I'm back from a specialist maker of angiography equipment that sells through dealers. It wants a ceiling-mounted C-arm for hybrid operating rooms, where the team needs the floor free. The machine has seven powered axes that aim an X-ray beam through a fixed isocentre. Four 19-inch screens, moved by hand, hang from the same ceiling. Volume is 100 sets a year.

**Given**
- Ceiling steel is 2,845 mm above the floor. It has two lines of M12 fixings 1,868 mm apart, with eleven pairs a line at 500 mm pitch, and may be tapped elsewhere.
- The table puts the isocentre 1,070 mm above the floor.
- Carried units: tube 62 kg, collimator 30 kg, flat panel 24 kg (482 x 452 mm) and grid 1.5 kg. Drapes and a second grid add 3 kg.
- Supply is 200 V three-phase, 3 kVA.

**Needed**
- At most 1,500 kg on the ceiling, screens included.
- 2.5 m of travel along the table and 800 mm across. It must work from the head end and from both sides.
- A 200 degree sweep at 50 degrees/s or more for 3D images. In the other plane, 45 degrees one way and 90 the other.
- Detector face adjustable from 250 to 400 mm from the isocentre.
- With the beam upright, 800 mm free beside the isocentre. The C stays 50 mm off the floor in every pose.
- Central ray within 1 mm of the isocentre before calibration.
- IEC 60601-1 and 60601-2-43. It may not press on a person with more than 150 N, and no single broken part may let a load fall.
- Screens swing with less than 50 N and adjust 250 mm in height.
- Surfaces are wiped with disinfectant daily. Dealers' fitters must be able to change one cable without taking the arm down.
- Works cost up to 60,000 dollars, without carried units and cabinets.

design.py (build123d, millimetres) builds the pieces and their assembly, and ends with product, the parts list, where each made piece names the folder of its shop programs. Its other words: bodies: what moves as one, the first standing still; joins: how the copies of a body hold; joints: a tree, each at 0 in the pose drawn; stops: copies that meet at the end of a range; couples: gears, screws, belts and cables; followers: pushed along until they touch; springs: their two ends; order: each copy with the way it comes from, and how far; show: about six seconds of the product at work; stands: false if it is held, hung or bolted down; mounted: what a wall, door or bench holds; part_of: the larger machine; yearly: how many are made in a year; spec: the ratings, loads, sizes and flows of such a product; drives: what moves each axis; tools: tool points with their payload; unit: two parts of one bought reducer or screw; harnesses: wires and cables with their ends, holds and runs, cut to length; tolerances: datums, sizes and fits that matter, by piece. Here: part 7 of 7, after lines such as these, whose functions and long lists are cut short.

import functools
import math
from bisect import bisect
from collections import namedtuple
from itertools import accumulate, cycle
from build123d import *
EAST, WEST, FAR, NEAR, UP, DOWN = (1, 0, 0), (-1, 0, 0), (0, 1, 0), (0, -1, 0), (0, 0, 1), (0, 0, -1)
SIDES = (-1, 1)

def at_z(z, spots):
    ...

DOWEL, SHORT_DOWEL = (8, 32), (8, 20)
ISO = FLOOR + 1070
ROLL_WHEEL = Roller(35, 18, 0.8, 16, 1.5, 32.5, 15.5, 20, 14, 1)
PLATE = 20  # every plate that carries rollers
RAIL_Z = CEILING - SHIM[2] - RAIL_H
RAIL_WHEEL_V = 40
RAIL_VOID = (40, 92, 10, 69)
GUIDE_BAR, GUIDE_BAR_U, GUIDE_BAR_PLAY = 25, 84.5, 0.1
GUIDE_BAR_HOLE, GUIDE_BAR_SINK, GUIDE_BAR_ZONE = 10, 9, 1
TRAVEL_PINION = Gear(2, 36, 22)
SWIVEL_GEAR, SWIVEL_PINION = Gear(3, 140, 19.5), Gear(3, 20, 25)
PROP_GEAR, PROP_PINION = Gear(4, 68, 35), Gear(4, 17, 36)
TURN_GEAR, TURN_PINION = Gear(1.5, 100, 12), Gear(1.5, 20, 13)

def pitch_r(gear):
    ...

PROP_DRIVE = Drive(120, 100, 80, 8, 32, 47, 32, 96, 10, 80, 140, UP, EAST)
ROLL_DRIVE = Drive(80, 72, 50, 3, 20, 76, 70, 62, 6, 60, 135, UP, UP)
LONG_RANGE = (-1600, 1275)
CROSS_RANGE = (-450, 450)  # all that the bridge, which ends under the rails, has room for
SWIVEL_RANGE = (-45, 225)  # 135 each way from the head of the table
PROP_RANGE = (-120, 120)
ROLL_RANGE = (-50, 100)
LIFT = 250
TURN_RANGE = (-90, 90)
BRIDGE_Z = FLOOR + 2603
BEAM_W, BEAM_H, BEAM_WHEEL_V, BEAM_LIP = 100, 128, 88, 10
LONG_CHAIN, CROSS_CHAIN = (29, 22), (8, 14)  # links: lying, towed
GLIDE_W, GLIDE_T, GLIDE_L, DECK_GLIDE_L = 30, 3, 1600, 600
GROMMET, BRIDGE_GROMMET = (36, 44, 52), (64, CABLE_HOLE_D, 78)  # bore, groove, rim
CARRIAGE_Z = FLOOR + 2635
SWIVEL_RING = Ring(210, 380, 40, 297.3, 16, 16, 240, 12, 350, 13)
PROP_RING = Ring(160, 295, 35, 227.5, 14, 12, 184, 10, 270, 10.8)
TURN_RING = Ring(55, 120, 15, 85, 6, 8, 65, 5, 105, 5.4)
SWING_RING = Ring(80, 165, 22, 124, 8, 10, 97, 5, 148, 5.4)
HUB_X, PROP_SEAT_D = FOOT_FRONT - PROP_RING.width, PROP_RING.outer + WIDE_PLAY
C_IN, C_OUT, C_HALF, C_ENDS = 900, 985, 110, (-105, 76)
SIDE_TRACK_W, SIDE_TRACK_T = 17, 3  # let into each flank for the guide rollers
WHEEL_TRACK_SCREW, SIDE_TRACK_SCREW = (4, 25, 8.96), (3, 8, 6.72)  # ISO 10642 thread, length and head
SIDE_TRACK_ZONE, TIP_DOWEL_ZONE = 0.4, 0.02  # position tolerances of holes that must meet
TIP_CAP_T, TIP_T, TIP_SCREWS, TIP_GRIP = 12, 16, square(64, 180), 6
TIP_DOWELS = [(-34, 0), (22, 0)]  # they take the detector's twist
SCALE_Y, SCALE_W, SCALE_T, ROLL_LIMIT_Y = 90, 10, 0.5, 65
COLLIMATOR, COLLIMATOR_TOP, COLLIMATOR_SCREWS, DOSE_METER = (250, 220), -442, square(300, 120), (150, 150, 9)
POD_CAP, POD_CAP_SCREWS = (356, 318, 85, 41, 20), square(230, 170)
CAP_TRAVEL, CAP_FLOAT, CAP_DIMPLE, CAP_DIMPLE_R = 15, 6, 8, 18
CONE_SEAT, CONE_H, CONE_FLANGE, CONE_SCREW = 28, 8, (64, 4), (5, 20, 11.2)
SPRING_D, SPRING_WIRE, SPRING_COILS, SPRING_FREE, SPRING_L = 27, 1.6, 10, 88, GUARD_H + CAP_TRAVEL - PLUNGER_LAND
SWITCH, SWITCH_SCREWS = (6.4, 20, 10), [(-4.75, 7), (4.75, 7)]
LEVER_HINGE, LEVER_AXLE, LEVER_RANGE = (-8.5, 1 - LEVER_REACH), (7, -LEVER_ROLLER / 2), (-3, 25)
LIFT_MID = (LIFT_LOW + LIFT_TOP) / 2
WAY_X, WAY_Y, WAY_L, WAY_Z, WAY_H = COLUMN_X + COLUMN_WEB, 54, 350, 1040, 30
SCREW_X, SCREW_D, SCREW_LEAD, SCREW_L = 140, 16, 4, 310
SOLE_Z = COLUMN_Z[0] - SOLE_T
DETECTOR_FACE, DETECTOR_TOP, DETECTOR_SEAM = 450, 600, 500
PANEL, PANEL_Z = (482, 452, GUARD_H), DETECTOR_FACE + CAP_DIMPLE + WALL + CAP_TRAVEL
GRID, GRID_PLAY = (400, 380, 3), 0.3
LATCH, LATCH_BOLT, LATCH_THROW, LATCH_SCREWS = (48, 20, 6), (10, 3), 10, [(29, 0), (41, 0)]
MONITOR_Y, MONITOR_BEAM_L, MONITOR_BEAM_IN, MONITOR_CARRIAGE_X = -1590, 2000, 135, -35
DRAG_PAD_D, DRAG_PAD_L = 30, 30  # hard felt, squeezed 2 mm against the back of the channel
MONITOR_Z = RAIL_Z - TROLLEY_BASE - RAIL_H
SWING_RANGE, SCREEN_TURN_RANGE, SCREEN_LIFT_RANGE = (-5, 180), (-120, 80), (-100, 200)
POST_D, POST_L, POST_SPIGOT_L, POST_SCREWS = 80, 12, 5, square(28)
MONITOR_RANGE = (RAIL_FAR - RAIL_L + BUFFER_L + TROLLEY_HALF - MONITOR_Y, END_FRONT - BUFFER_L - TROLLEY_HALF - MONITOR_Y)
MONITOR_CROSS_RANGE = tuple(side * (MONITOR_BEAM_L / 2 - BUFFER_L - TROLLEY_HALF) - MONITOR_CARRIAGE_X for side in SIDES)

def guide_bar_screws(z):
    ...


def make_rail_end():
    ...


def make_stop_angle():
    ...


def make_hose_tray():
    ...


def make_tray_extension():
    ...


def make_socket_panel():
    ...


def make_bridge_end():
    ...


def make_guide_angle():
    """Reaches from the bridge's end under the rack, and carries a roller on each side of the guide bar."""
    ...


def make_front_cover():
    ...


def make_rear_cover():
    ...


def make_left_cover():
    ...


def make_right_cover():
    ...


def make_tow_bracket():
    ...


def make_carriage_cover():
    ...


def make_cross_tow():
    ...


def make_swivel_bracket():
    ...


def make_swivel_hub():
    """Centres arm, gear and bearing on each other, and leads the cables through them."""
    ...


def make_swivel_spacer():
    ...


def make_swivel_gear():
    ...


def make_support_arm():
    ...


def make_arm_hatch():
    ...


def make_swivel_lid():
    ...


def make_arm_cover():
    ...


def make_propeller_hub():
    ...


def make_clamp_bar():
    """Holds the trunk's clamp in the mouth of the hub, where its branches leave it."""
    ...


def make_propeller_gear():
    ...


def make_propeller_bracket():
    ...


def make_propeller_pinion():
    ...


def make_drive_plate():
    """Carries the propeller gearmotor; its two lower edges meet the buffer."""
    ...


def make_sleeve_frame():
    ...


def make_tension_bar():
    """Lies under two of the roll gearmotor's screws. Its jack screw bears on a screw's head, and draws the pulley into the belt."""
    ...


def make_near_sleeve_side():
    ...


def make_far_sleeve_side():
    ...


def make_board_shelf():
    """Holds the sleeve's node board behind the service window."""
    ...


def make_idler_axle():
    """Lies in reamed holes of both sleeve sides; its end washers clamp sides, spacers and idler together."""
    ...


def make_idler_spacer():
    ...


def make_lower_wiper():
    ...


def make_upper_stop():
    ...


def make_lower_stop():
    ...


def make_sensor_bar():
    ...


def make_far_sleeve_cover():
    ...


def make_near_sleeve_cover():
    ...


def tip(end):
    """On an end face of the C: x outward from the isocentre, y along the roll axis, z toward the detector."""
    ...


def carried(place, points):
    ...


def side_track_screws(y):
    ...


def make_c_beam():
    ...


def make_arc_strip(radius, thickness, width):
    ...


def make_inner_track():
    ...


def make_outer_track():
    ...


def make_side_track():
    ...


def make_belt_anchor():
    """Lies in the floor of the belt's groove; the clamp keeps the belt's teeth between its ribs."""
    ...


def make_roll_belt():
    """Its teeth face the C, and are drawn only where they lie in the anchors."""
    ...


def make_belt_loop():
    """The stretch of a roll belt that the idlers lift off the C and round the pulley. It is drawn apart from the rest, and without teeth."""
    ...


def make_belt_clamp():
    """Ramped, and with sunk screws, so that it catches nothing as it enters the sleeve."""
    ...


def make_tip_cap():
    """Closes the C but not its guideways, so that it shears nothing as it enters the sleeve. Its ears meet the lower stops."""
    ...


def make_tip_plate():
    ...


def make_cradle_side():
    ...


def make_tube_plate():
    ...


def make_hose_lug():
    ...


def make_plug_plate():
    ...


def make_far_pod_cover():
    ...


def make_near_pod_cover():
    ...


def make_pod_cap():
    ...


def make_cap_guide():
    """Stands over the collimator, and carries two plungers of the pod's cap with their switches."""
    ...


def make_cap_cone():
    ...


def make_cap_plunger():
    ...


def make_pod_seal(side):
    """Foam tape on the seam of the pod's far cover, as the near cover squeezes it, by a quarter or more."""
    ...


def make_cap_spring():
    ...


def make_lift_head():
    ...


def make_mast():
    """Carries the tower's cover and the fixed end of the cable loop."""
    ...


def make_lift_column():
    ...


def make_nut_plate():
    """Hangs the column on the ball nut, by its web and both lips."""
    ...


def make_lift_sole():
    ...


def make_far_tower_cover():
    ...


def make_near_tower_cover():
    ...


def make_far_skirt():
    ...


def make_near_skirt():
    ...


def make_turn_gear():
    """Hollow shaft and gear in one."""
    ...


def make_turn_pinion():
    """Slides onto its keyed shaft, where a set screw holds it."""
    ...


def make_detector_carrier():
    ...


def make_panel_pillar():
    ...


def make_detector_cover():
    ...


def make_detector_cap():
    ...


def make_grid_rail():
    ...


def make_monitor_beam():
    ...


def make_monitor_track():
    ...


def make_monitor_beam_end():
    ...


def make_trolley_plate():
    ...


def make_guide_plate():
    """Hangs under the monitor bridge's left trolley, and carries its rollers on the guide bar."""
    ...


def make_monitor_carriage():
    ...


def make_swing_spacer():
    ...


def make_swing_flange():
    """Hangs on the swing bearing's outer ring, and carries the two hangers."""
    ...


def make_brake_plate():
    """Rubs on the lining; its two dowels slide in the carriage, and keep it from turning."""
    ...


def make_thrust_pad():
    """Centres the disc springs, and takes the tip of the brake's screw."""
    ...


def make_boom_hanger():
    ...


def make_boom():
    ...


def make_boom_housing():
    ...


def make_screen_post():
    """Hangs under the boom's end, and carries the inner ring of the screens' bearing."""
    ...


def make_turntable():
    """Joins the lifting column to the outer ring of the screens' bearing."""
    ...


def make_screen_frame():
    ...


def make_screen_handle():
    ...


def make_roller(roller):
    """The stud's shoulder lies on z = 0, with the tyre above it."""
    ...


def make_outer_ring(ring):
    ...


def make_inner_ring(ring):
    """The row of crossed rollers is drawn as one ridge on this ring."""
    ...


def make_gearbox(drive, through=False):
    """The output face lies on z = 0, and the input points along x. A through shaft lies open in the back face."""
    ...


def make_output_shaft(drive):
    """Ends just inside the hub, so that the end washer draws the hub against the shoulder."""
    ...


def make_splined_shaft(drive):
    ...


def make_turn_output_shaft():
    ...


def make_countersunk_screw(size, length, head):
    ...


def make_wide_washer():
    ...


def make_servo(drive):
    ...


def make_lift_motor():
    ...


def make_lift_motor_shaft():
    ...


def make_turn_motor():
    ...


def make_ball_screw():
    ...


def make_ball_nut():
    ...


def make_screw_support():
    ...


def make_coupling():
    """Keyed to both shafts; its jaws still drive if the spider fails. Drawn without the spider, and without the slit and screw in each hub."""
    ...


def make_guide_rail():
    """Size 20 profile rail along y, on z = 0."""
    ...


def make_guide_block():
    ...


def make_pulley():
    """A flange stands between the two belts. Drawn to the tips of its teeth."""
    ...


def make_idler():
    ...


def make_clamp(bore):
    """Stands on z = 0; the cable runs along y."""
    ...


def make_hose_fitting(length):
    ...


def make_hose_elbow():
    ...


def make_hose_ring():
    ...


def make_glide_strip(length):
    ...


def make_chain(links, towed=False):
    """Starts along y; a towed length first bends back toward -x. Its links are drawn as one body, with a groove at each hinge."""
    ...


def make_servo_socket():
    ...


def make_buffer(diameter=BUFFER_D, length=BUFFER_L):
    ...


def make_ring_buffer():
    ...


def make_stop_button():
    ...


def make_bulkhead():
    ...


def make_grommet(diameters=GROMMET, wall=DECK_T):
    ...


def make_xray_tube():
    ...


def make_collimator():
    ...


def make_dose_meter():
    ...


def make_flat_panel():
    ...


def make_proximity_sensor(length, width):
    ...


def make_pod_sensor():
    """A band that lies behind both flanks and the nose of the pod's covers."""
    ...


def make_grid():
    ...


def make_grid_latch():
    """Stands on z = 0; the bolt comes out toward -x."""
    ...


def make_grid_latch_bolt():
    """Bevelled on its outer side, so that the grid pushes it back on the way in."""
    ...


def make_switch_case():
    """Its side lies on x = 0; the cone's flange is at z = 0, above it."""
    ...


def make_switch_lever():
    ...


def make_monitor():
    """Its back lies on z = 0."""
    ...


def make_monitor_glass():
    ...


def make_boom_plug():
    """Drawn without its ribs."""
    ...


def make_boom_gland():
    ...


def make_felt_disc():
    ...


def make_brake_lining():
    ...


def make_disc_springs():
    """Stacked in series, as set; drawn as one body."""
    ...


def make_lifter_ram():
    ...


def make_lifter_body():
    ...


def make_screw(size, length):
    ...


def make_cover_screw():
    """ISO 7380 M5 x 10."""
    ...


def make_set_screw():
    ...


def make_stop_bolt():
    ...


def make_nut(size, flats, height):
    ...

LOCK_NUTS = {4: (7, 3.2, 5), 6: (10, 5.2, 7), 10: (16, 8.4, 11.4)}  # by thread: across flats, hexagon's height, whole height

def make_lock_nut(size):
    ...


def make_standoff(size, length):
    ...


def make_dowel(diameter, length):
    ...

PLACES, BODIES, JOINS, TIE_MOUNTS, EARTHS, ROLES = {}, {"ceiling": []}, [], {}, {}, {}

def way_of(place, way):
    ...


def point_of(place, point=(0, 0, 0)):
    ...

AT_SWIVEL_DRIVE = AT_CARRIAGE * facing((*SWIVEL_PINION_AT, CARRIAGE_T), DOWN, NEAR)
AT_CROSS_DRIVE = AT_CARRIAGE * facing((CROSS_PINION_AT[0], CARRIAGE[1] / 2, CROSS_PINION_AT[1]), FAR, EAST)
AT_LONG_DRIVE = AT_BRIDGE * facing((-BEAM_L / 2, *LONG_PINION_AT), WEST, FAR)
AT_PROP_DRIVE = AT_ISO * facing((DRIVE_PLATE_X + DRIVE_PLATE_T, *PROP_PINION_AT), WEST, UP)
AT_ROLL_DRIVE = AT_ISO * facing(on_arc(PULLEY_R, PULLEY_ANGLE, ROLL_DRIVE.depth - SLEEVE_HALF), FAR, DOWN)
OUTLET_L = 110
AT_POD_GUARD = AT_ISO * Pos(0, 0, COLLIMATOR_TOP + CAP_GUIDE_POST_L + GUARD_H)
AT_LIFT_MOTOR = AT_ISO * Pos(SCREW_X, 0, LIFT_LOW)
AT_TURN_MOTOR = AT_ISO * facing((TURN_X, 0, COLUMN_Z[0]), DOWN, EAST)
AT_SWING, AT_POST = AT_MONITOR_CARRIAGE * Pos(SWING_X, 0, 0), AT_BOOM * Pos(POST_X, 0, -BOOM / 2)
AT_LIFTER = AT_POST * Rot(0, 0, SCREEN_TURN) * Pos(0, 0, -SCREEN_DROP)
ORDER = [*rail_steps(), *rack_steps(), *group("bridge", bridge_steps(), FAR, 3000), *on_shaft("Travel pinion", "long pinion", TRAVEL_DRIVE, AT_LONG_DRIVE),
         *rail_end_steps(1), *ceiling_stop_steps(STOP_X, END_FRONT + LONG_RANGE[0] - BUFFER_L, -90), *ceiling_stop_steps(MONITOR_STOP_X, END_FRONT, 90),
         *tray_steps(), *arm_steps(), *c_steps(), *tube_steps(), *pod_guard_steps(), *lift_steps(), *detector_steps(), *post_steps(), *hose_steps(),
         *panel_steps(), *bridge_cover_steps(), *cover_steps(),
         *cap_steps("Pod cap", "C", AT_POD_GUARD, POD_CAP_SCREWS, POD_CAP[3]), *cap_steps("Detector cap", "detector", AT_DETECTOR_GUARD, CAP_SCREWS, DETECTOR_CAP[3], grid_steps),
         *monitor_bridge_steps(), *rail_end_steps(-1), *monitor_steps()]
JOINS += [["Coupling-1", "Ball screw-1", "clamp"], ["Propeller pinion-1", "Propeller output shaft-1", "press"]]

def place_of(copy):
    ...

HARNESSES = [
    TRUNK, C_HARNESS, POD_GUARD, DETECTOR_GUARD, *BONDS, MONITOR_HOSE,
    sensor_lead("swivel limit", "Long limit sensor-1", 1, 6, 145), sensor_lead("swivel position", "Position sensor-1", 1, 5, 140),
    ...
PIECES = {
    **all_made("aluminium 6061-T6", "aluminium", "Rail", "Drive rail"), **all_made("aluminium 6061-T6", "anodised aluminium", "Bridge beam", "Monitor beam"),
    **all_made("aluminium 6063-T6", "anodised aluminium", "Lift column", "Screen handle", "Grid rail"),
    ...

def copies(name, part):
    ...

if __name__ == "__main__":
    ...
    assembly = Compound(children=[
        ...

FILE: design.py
        *copies("Lying cross chain", make_chain(CROSS_CHAIN[0])),  # Lying cross chain
        *copies("Towed cross chain", make_chain(CROSS_CHAIN[1], True)),  # Towed cross chain
        *copies("Lying long chain", make_chain(LONG_CHAIN[0])),  # Lying long chain
        *copies("Towed long chain", make_chain(LONG_CHAIN[1], True)),  # Towed long chain
        *copies("Cover screw", make_cover_screw()),  # Cover screw
        *copies("Cross tow", make_cross_tow()),  # Cross tow
        *copies("Lock nut M6", make_lock_nut(6)),  # Lock nut M6
        *copies("Screw M6x35", make_screw(6, 35)),  # Screw M6x35
        *copies("Bridge end", make_bridge_end()),  # Bridge end
        *copies("Buffer", make_buffer()),  # Buffer
        *copies("Guide angle", make_guide_angle()),  # Guide angle
        *copies("Screw M8x30", make_screw(8, 30)),  # Screw M8x30
        *copies("Bridge grommet", make_grommet(BRIDGE_GROMMET, PLATE)),  # Bridge grommet
        *copies("Stop angle", make_stop_angle()),  # Stop angle
        *copies("Screw M10x20", make_screw(10, 20)),  # Screw M10x20
        *copies("Tow bracket", make_tow_bracket()),  # Tow bracket
        *copies("Cable clamp 48", make_clamp(48)),  # Cable clamp 48
        *copies("Standoff M6x30", make_standoff(6, 30)),  # Standoff M6x30
        *copies("Screw M8x20", make_screw(8, 20)),  # Screw M8x20
        *copies("Screw M6x80", make_screw(6, 80)),  # Screw M6x80
        *copies("Swivel bracket", make_swivel_bracket()),  # Swivel bracket
        *copies("Standoff M5x30", make_standoff(5, 30)),  # Standoff M5x30
        *copies("Carriage cover", make_carriage_cover()),  # Carriage cover
        *copies("Rail end", make_rail_end()),  # Rail end
        *copies("Screw M8x25", make_screw(8, 25)),  # Screw M8x25
        *copies("Ceiling bolt", make_screw(10, 30)),  # Ceiling bolt
        *copies("Hose tray", make_hose_tray()),  # Hose tray
        *copies("Wear strip", make_glide_strip(GLIDE_L)),  # Wear strip
        *copies("Socket panel", make_socket_panel()),  # Socket panel
        *copies("Screw M6x16", make_screw(6, 16)),  # Screw M6x16
        *copies("Bulkhead socket", make_bulkhead()),  # Bulkhead socket
        *copies("Screw M4x16", make_screw(4, 16)),  # Screw M4x16
        *copies("Lock nut M4", make_lock_nut(4)),  # Lock nut M4
        *copies("Servo socket", make_servo_socket()),  # Servo socket
        *copies("Grommet", make_grommet()),  # Grommet
        *copies("Screw M6x12", make_screw(6, 12)),  # Screw M6x12
        *copies("Tray extension", make_tray_extension()),  # Tray extension
        *copies("Support arm", make_support_arm()),  # Support arm
        *copies("Swivel gear", make_swivel_gear()),  # Swivel gear
        *copies("Swivel hub", make_swivel_hub()),  # Swivel hub
        *copies("Swivel spacer", make_swivel_spacer()),  # Swivel spacer
        *copies("Cable clamp 40", make_clamp(40)),  # Cable clamp 40
        *copies("Screw M12x16", make_screw(12, 16)),  # Screw M12x16
        *copies("Screw M12x80", make_screw(12, 80)),  # Screw M12x80
        *copies("Propeller bearing outer ring", make_outer_ring(PROP_RING)),  # Propeller bearing outer ring
        *copies("Propeller bearing inner ring", make_inner_ring(PROP_RING)),  # Propeller bearing inner ring
        *copies("Screw M10x50", make_screw(10, 50)),  # Screw M10x50
        *copies("Propeller hub", make_propeller_hub()),  # Propeller hub
        *copies("Sleeve frame", make_sleeve_frame()),  # Sleeve frame
        *copies("Screw M10x65", make_screw(10, 65)),  # Screw M10x65
        *copies("Propeller gear", make_propeller_gear()),  # Propeller gear
        *copies("Propeller bracket", make_propeller_bracket()),  # Propeller bracket
        *copies("Screw M10x55", make_screw(10, 55)),  # Screw M10x55
        *copies("Ring buffer", make_ring_buffer()),  # Ring buffer
        *copies("Stop bolt", make_stop_bolt()),  # Stop bolt
        *copies("Clamp bar", make_clamp_bar()),  # Clamp bar
        *copies("Screw M6x40", make_screw(6, 40)),  # Screw M6x40
        *copies("Drive plate", make_drive_plate()),  # Drive plate
        *copies("Propeller gearbox", make_gearbox(PROP_DRIVE, through=True)),  # Propeller gearbox
        *copies("Propeller motor", make_servo(PROP_DRIVE)),  # Propeller motor
        *copies("Propeller output shaft", make_splined_shaft(PROP_DRIVE)),  # Propeller output shaft
        *copies("Propeller pinion", make_propeller_pinion()),  # Propeller pinion
        *copies("Standoff M3x30", make_standoff(3, 30)),  # Standoff M3x30
        *copies("Cable clamp 14", make_clamp(14)),  # Cable clamp 14
        *copies("Screw M10x30", make_screw(10, 30)),  # Screw M10x30
        *copies("Standoff M5x145", make_standoff(5, 145)),  # Standoff M5x145
        *copies("Standoff M5x125", make_standoff(5, 125)),  # Standoff M5x125
        *copies("Near sleeve side", make_near_sleeve_side()),  # Near sleeve side
        *copies("Roll wheel", make_roller(ROLL_WHEEL)),  # Roll wheel
        *copies("Thin nut M16", make_nut(16, 24, 8)),  # Thin nut M16
        *copies("Lower wiper", make_lower_wiper()),  # Lower wiper
        *copies("Screw M5x35", make_screw(5, 35)),  # Screw M5x35
        *copies("Upper stop", make_upper_stop()),  # Upper stop
        *copies("Lower stop", make_lower_stop()),  # Lower stop
        *copies("Roll gearbox", make_gearbox(ROLL_DRIVE)),  # Roll gearbox
        *copies("Roll motor", make_servo(ROLL_DRIVE)),  # Roll motor
        *copies("Roll output shaft", make_output_shaft(ROLL_DRIVE)),  # Roll output shaft
        *copies("Tension bar", make_tension_bar()),  # Tension bar
        *copies("Screw M6x45", make_screw(6, 45)),  # Screw M6x45
        *copies("Wide washer", make_wide_washer()),  # Wide washer
        *copies("Screw M10x16", make_screw(10, 16)),  # Screw M10x16
        *copies("Roll pulley", make_pulley()),  # Roll pulley
        *copies("Idler axle", make_idler_axle()),  # Idler axle
        *copies("Sensor bar", make_sensor_bar()),  # Sensor bar
        *copies("Idler spacer", make_idler_spacer()),  # Idler spacer
        *copies("Idler", make_idler()),  # Idler
        *copies("Standoff M5x25", make_standoff(5, 25)),  # Standoff M5x25
        *copies("Board shelf", make_board_shelf()),  # Board shelf
        *copies("C beam", make_c_beam()),  # C beam
        *copies("Inner track", make_inner_track()),  # Inner track
        *copies("Outer track", make_outer_track()),  # Outer track
        *copies("Side track", make_side_track()),  # Side track
        *copies("Track screw", make_countersunk_screw(*SIDE_TRACK_SCREW)),  # Track screw
        *copies("Wheel track screw", make_countersunk_screw(*WHEEL_TRACK_SCREW)),  # Wheel track screw
        *copies("Belt anchor", make_belt_anchor()),  # Belt anchor
        *copies("Roll scale", make_arc_strip(C_OUT, SCALE_T, SCALE_W)),  # Roll scale
        *copies("Tip cap", make_tip_cap()),  # Tip cap
        *copies("Screw M10x25", make_screw(10, 25)),  # Screw M10x25
        *copies("Roll belt", make_roll_belt()),  # Roll belt
        *copies("Roll belt loop", make_belt_loop()),  # Roll belt loop
        *copies("Belt clamp", make_belt_clamp()),  # Belt clamp
        *copies("Far sleeve side", make_far_sleeve_side()),  # Far sleeve side
        *copies("Stop button", make_stop_button()),  # Stop button
        *copies("Short dowel", make_dowel(*SHORT_DOWEL)),  # Short dowel
        *copies("Cradle side", make_cradle_side()),  # Cradle side
        *copies("Hose lug", make_hose_lug()),  # Hose lug
        *copies("Cable clamp 37", make_clamp(37)),  # Cable clamp 37
        *copies("Cable clamp 18", make_clamp(18)),  # Cable clamp 18
        *copies("Standoff M5x50", make_standoff(5, 50)),  # Standoff M5x50
        *copies("Plug plate", make_plug_plate()),  # Plug plate
        *copies("X-ray tube", make_xray_tube()),  # X-ray tube
        *copies("Tube plate", make_tube_plate()),  # Tube plate
        *copies("Collimator", make_collimator()),  # Collimator
        *copies("Dose meter", make_dose_meter()),  # Dose meter
        *copies("Collimator sensor", make_proximity_sensor(*COLLIMATOR)),  # Collimator sensor
        *copies("Pod sensor", make_pod_sensor()),  # Pod sensor
        *copies("Standoff M6x20", make_standoff(6, 20)),  # Standoff M6x20
        *copies("Cap guide", make_cap_guide()),  # Cap guide
        *copies("Cap switch", make_switch_case()),  # Cap switch
        *copies("Cap switch lever", make_switch_lever()),  # Cap switch lever
        *copies("Screw M2x10", make_screw(2, 10)),  # Screw M2x10
        *copies("Cap cone", make_cap_cone()),  # Cap cone
        *copies("Cone screw", make_countersunk_screw(*CONE_SCREW)),  # Cone screw
        *copies("Cap plunger", make_cap_plunger()),  # Cap plunger
        *copies("Lift head", make_lift_head()),  # Lift head
        *copies("Guide block", make_guide_block()),  # Guide block
        *copies("Screw M5x25", make_screw(5, 25)),  # Screw M5x25
        *copies("Lift motor", make_lift_motor()),  # Lift motor
        *copies("Lift motor shaft", make_lift_motor_shaft()),  # Lift motor shaft
        *copies("Screw M4x12", make_screw(4, 12)),  # Screw M4x12
        *copies("Coupling", make_coupling()),  # Coupling
        *copies("Ball screw", make_ball_screw()),  # Ball screw
        *copies("Ball screw support", make_screw_support()),  # Ball screw support
        *copies("Ball nut", make_ball_nut()),  # Ball nut
        *copies("Tip plate", make_tip_plate()),  # Tip plate
        *copies("Mast", make_mast()),  # Mast
        *copies("Screw M6x25", make_screw(6, 25)),  # Screw M6x25
        *copies("Cable clamp 16", make_clamp(16)),  # Cable clamp 16
        *copies("Lift column", make_lift_column()),  # Lift column
        *copies("Guide rail", make_guide_rail()),  # Guide rail
        *copies("Screw M5x20", make_screw(5, 20)),  # Screw M5x20
        *copies("Screw M8x12", make_screw(8, 12)),  # Screw M8x12
        *copies("Lift sole", make_lift_sole()),  # Lift sole
        *copies("Screw M5x30", make_screw(5, 30)),  # Screw M5x30
        *copies("Nut plate", make_nut_plate()),  # Nut plate
        *copies("Turn bearing outer ring", make_outer_ring(TURN_RING)),  # Turn bearing outer ring
        *copies("Turn bearing inner ring", make_inner_ring(TURN_RING)),  # Turn bearing inner ring
        *copies("Turn gearmotor", make_turn_motor()),  # Turn gearmotor
        *copies("Turn output shaft", make_turn_output_shaft()),  # Turn output shaft
        *copies("Screw M4x30", make_screw(4, 30)),  # Screw M4x30
        *copies("Turn pinion", make_turn_pinion()),  # Turn pinion
        *copies("Set screw", make_set_screw()),  # Set screw
        *copies("Turn gear", make_turn_gear()),  # Turn gear
        *copies("Detector carrier", make_detector_carrier()),  # Detector carrier
        *copies("Panel pillar", make_panel_pillar()),  # Panel pillar
        *copies("Detector cover", make_detector_cover()),  # Detector cover
        *copies("Screw M5x40", make_screw(5, 40)),  # Screw M5x40
        *copies("Standoff M5x20", make_standoff(5, 20)),  # Standoff M5x20
        *copies("Standoff M5x70", make_standoff(5, 70)),  # Standoff M5x70
        *copies("Standoff M5x10", make_standoff(5, 10)),  # Standoff M5x10
        *copies("Standoff M5x65", make_standoff(5, 65)),  # Standoff M5x65
        *copies("Hose outlet", make_hose_fitting(OUTLET_L)),  # Hose outlet
        *copies("Screw M5x16", make_screw(5, 16)),  # Screw M5x16
        *copies("Screw M6x55", make_screw(6, 55)),  # Screw M6x55
        *copies("Far sleeve cover", make_far_sleeve_cover()),  # Far sleeve cover
        *copies("Far pod cover", make_far_pod_cover()),  # Far pod cover
        *copies("Flat panel", make_flat_panel()),  # Flat panel
        *copies("Proximity sensor", make_proximity_sensor(*PANEL[:2])),  # Proximity sensor
        *copies("Screw M8x50", make_screw(8, 50)),  # Screw M8x50
        *copies("Grid", make_grid()),  # Grid
        *copies("Grid latch", make_grid_latch()),  # Grid latch
        *copies("Grid latch bolt", make_grid_latch_bolt()),  # Grid latch bolt
        *copies("Standoff M5x35", make_standoff(5, 35)),  # Standoff M5x35
        *copies("Front cover", make_front_cover()),  # Front cover
        *copies("Rear cover", make_rear_cover()),  # Rear cover
        *copies("Left cover", make_left_cover()),  # Left cover
        *copies("Right cover", make_right_cover()),  # Right cover
        *copies("Swivel lid", make_swivel_lid()),  # Swivel lid
        *copies("Arm hatch", make_arm_hatch()),  # Arm hatch
        *copies("Arm cover", make_arm_cover()),  # Arm cover
        *copies("Front pod seal", make_pod_seal(-1)),  # Front pod seal
        *copies("Rear pod seal", make_pod_seal(1)),  # Rear pod seal
        *copies("Near sleeve cover", make_near_sleeve_cover()),  # Near sleeve cover
        *copies("Near pod cover", make_near_pod_cover()),  # Near pod cover
        *copies("Near skirt", make_near_skirt()),  # Near skirt
        *copies("Far skirt", make_far_skirt()),  # Far skirt
        *copies("Near tower cover", make_near_tower_cover()),  # Near tower cover
        *copies("Far tower cover", make_far_tower_cover()),  # Far tower cover
        *copies("Cap spring", make_cap_spring()),  # Cap spring
        *copies("Pod cap", make_pod_cap()),  # Pod cap
        *copies("Detector cap", make_detector_cap()),  # Detector cap
        *copies("Grid rail", make_grid_rail()),  # Grid rail
        *copies("Screw M4x8", make_screw(4, 8)),  # Screw M4x8
        *copies("Monitor carriage", make_monitor_carriage()),  # Monitor carriage
        *copies("Drag pad", make_buffer(DRAG_PAD_D, DRAG_PAD_L)),  # Drag pad
        *copies("Screw M10x12", make_screw(10, 12)),  # Screw M10x12
        *copies("Swing flange", make_swing_flange()),  # Swing flange
        *copies("Boom hanger", make_boom_hanger()),  # Boom hanger
        *copies("Swing bearing outer ring", make_outer_ring(SWING_RING)),  # Swing bearing outer ring
        *copies("Swing bearing inner ring", make_inner_ring(SWING_RING)),  # Swing bearing inner ring
        *copies("Swing spacer", make_swing_spacer()),  # Swing spacer
        *copies("Brake lining", make_brake_lining()),  # Brake lining
        *copies("Brake plate", make_brake_plate()),  # Brake plate
        *copies("Disc springs", make_disc_springs()),  # Disc springs
        *copies("Thrust pad", make_thrust_pad()),  # Thrust pad
        *copies("Nut M10", make_nut(10, *LOCK_NUTS[10][:2])),  # Nut M10
        *copies("Trolley plate", make_trolley_plate()),  # Trolley plate
        *copies("Monitor beam", make_monitor_beam()),  # Monitor beam
        *copies("Monitor track", make_monitor_track()),  # Monitor track
        *copies("Monitor beam end", make_monitor_beam_end()),  # Monitor beam end
        *copies("Guide plate", make_guide_plate()),  # Guide plate
        *copies("Boom", make_boom()),  # Boom
        *copies("Screw M10x130", make_screw(10, 130)),  # Screw M10x130
        *copies("Lock nut M10", make_lock_nut(10)),  # Lock nut M10
        *copies("Boom plug", make_boom_plug()),  # Boom plug
        *copies("Boom gland", make_boom_gland()),  # Boom gland
        *copies("Lifting column", make_lifter_body()),  # Lifting column
        *copies("Lifting column ram", make_lifter_ram()),  # Lifting column ram
        *copies("Cable clamp 25", make_clamp(25)),  # Cable clamp 25
        *copies("Turntable", make_turntable()),  # Turntable
        *copies("Felt disc", make_felt_disc()),  # Felt disc
        *copies("Screen post", make_screen_post()),  # Screen post
        *copies("Screen frame", make_screen_frame()),  # Screen frame
        *copies("Screen handle", make_screen_handle()),  # Screen handle
        *copies("Monitor", make_monitor()),  # Monitor
        *copies("Monitor glass", make_monitor_glass()),  # Monitor glass
        *copies("Hose elbow", make_hose_elbow()),  # Hose elbow
        *copies("Screw M5x12", make_screw(5, 12)),  # Screw M5x12
        *copies("Ceiling screw", make_screw(5, 25)),  # Ceiling screw
        *copies("Standoff M5x40", make_standoff(5, 40)),  # Standoff M5x40
        *copies("Boom housing", make_boom_housing()),  # Boom housing
        *copies("Hose ring", make_hose_ring()),  # Hose ring
        *copies("Cable clamp 53", make_clamp(53)),  # Cable clamp 53
    ])


def joint(name, kind, on, moves, at, axis, limits=None, **more):
    return {"name": name, "type": kind, "on": on, "moves": moves, "at": at, "axis": axis, **({"range": limits} if limits else {}), **more}


def shaft_joint(name, on, place):
    return joint(name, "hinge", on, name, point_of(place), way_of(place, UP))


def drive(name, case, shaft, rated, peak, speed):
    return {"joint": name, "by": [case, shaft], "rated": rated, "peak": peak, "speed": speed, "brake": True}


DEGREES_PER_MM = math.degrees(1 / pitch_r(TRAVEL_PINION))
# For each switch: the body that carries it, and the cone that holds it shut
LEVERS = dict(enumerate([(body, copy) for body, cap in (("C", "pod cap"), ("detector", "detector cap")) for copy in BODIES[cap] if copy.startswith("Cap cone")], 1))


def placed_within(zone, points):
    return {"features": [{"at": [round(value, 2) for value in point], "position": zone} for point in points]}


product = {
    "name": "Ceiling-mounted angiography C-arm",
    "yearly": 100,
    "pieces": PIECES,
    "bodies": BODIES,
    "joins": JOINS,
    # The monitor bridge is pushed aside before the long travel runs to its near end.
    "joints": [
        joint("long travel", "slide", "ceiling", "bridge", (0, 0, RAIL_Z + RAIL_WHEEL_V), FAR, LONG_RANGE, after={"monitor travel": MONITOR_RANGE[0]}),
        joint("cross travel", "slide", "bridge", "carriage", (0, 0, BRIDGE_Z + BEAM_WHEEL_V), EAST, CROSS_RANGE),
        joint("swivel", "hinge", "carriage", "arm", (0, 0, CARRIAGE_Z - SWIVEL_RING.width / 2), UP, SWIVEL_RANGE),
        joint("propeller", "hinge", "arm", "sleeve", (HUB_X + PROP_RING.width / 2, 0, ISO), EAST, PROP_RANGE),
        joint("roll", "hinge", "sleeve", "C", (0, 0, ISO), NEAR, ROLL_RANGE),
        joint("detector lift", "slide", "C", "lift", (WAY_X, 0, ISO + LIFT_MID), UP, (-LIFT, 0)),
        joint("detector turn", "hinge", "lift", "detector", (0, 0, ISO + SOLE_Z - TURN_RING.width / 2), UP, TURN_RANGE),
        shaft_joint("long pinion", "bridge", AT_LONG_DRIVE), shaft_joint("cross pinion", "carriage", AT_CROSS_DRIVE),
        shaft_joint("swivel pinion", "carriage", AT_SWIVEL_DRIVE), shaft_joint("propeller pinion", "arm", AT_PROP_DRIVE),
        shaft_joint("roll pulley", "sleeve", AT_ROLL_DRIVE), shaft_joint("lift screw", "C", AT_LIFT_MOTOR), shaft_joint("turn pinion", "lift", AT_TURN_MOTOR),
        joint("pod cap", "slide", "C", "pod cap", point_of(AT_POD_GUARD), DOWN, (0, CAP_TRAVEL)),
        joint("detector cap", "slide", "detector", "detector cap", (0, 0, ISO + PANEL_Z), UP, (0, CAP_TRAVEL)),
        *[joint(f"switch lever {k}", "hinge", body, f"switch lever {k}", point_of(place, (SWITCH[0] / 2, *LEVER_HINGE)), way_of(place, EAST), LEVER_RANGE)
          for k, (body, _) in LEVERS.items() for place in PLACES["Cap switch"][k - 1:k]],
        *[joint(f"grid latch {k}", "slide", "detector cap", f"grid latch {k}", point_of(place), way_of(place, EAST), (0, LATCH_THROW),
                holds_by=[f"Grid latch-{k}", f"Grid latch bolt-{k}"]) for k, place in enumerate(PLACES["Grid latch"], 1)],
        joint("grid", "slide", "detector cap", "grid", point_of(place_of("Grid-1")), way_of(place_of("Grid-1"), FAR), (0, GRID[1]), comes_out=True, after={"grid latch 1": LATCH_THROW}),
        joint("monitor travel", "slide", "ceiling", "monitor bridge", (0, MONITOR_Y, RAIL_Z + RAIL_WHEEL_V), FAR, MONITOR_RANGE, holds_by=[*ROLES["right trolley pad"], "Rail-1"]),
        joint("monitor cross travel", "slide", "monitor bridge", "monitor carriage", (MONITOR_CARRIAGE_X, MONITOR_Y, MONITOR_Z + RAIL_WHEEL_V), EAST, MONITOR_CROSS_RANGE,
              holds_by=[*ROLES["near trolley pad"], "Monitor beam-1"]),
        joint("boom swing", "hinge", "monitor carriage", "boom", point_of(AT_SWING), UP, SWING_RANGE, holds_by=["Brake plate-1", "Brake lining-1"]),
        joint("screen turn", "hinge", "boom", "turntable", point_of(AT_POST, (0, 0, -POST_L)), UP, SCREEN_TURN_RANGE, holds_by=["Felt disc-1", "Screen post-1"]),
        joint("screen lift", "slide", "turntable", "screens", point_of(AT_LIFTER), UP, SCREEN_LIFT_RANGE),
    ],
    "couples": [
        {"follows": "long pinion", "drive": "long travel", "ratio": -DEGREES_PER_MM, "between": ["Travel pinion-2", "Long rack-1"]},
        {"follows": "cross pinion", "drive": "cross travel", "ratio": DEGREES_PER_MM, "between": ["Travel pinion-1", "Cross rack-1"]},
        {"follows": "swivel pinion", "drive": "swivel", "ratio": SWIVEL_GEAR.teeth / SWIVEL_PINION.teeth, "between": ["Swivel pinion-1", "Swivel gear-1"]},
        {"follows": "propeller pinion", "drive": "propeller", "ratio": PROP_GEAR.teeth / PROP_PINION.teeth, "between": ["Propeller pinion-1", "Propeller gear-1"]},
        {"follows": "roll pulley", "drive": "roll", "between": ["Roll pulley-1", "Roll belt-1"], "belt": "Roll belt loop-1"},
        {"follows": "lift screw", "drive": "detector lift", "ratio": -360 / SCREW_LEAD, "between": ["Ball screw-1", "Ball nut-1"], "unit": True},
        {"follows": "turn pinion", "drive": "detector turn", "ratio": TURN_GEAR.teeth / TURN_PINION.teeth, "between": ["Turn pinion-1", "Turn gear-1"]},
    ],
    "stops": [
        {"joint": "long travel", "at": LONG_RANGE[0], "between": ["Stop angle-1", "Buffer-7"]}, {"joint": "long travel", "at": LONG_RANGE[1], "between": ["Bridge end-2", "Buffer-5"]},
        {"joint": "cross travel", "at": CROSS_RANGE[0], "between": ["Carriage cheek-1", "Buffer-1"]}, {"joint": "cross travel", "at": CROSS_RANGE[1], "between": ["Carriage cheek-1", "Buffer-3"]},
        {"joint": "detector lift", "at": 0, "between": ["Screw M8x12-1", "Lift head-1"]}, {"joint": "detector lift", "at": -LIFT, "between": ["Screw M8x12-2", "Lift head-1"]},
        {"joint": "pod cap", "at": CAP_TRAVEL, "between": ["Pod cap-1", "Cap guide-1"]}, {"joint": "detector cap", "at": CAP_TRAVEL, "between": ["Detector cap-1", "Flat panel-1"]},
        {"joint": "monitor travel", "at": MONITOR_RANGE[1], "between": ["Monitor beam end-2", "Buffer-10"]},
        *[{"joint": "boom swing", "at": at, "between": [f"Boom hanger-{k + 1}", ROLES["swing stops"][k]]} for k, at in enumerate(SWING_RANGE)],
        *[{"joint": "screen turn", "at": at, "between": [ROLES["turn stops"][k], *ROLES["boom stop"]]} for k, at in enumerate(SCREEN_TURN_RANGE)],
    ],
    "springs": [{"copy": f"Cap spring-{k + 1}", "from": [body, point_of(place)], "to": [f"{cap} cap", point_of(place, (0, 0, SPRING_L))]}
                for k, place in enumerate(PLACES["Cap spring"]) for body, cap in [("C", "pod") if k < len(POD_CAP_SCREWS) else ("detector", "detector")]],
    "followers": [{"joint": f"switch lever {k}", "between": [f"Cap switch lever-{k}", cone], "toward": 1} for k, (_, cone) in LEVERS.items()],

    # At the joint: the motor's rated torque x ratios x efficiency, or less where the gearbox limits it
    "drives": [
        drive("long travel", "Travel gearbox-2", "Travel output shaft-2", 850, 1700, 150),
        drive("cross travel", "Travel gearbox-1", "Travel output shaft-1", 850, 1700, 100),
        drive("swivel", "Swivel gearbox-1", "Swivel output shaft-1", 750, 1200, 10),
        drive("propeller", "Propeller gearbox-1", "Propeller output shaft-1", 1000, 1600, 60),
        drive("roll", "Roll gearbox-1", "Roll output shaft-1", 1200, 2000, 15),
        drive("detector lift", "Lift motor-1", "Lift motor shaft-1", 670, 2000, 80),
        drive("detector turn", "Turn gearmotor-1", "Turn output shaft-1", 20, 40, 15),
        drive("screen lift", "Lifting column ram-1", "Lifting column-1", 1000, 1000, 20),
    ],
    "tools": [{"on": "Flat panel-1", "at": (0, 0, ISO + DETECTOR_FACE), "payload_kg": 3}],
    "harnesses": HARNESSES,
    "order": ORDER,
    # Holes that must meet in two pieces lie closer to their places than the general tolerance asks.
    "tolerances": {
        "Guide bar": placed_within(GUIDE_BAR_ZONE, guide_bar_screws(-GUIDE_BAR / 3)),
        "Drive rail": placed_within(GUIDE_BAR_ZONE, guide_bar_screws(RAIL_VOID[2] / 2)),
        "Side track": placed_within(SIDE_TRACK_ZONE, side_track_screws(-SIDE_TRACK_T / 3)),
        "C beam": placed_within(SIDE_TRACK_ZONE, [point for side in SIDES for point in side_track_screws(side * (C_HALF - 2 * SIDE_TRACK_T))]),
        "Tip plate": placed_within(TIP_DOWEL_ZONE, at_z(TIP_T / 2, TIP_DOWELS)),
        "Lift head": placed_within(TIP_DOWEL_ZONE, carried(tip(C_ENDS[1]), at_z(TIP_T + DOWEL[0], TIP_DOWELS))),
    },
    "show": [
        {"move": {"long travel": 300, "cross travel": -150, "swivel": 90, "detector turn": -90, "boom swing": 15, "screen turn": -25, "screen lift": 120}, "seconds": 2},
        {"move": {"roll": -30, "propeller": 30, "detector lift": -150}, "seconds": 1.2},
        {"move": {"roll": 45, "propeller": -100, "detector lift": -60}, "seconds": 1.4},
        {"move": {"roll": 0}, "seconds": 0.6},
        {"move": {"propeller": 100}, "seconds": 2, "steady": True},
        {"move": {"long travel": 0, "cross travel": 0, "swivel": 0, "propeller": 0, "detector lift": 0, "detector turn": 0,
                  "boom swing": 0, "screen turn": 0, "screen lift": 0}, "seconds": 1.8},
    ],
    "stands": False,
    "mounted": [*[f"{name}-{k + 1}" for name in ("Rail shim", "Hose tray", "Tray extension", "Rail bolt", "Ceiling bolt", "Ceiling screw") for k in range(len(PLACES[name]))],
                "Stop angle-3", "Stop angle-4", "Stop angle-5", "Stop angle-6", "Hose outlet-3"],
    "part_of": "hybrid operating room with steel in its ceiling",
    "spec": {"grams": 1200000 + 135000},  # the positioner with its rails, and an estimate for the monitor suspension
}
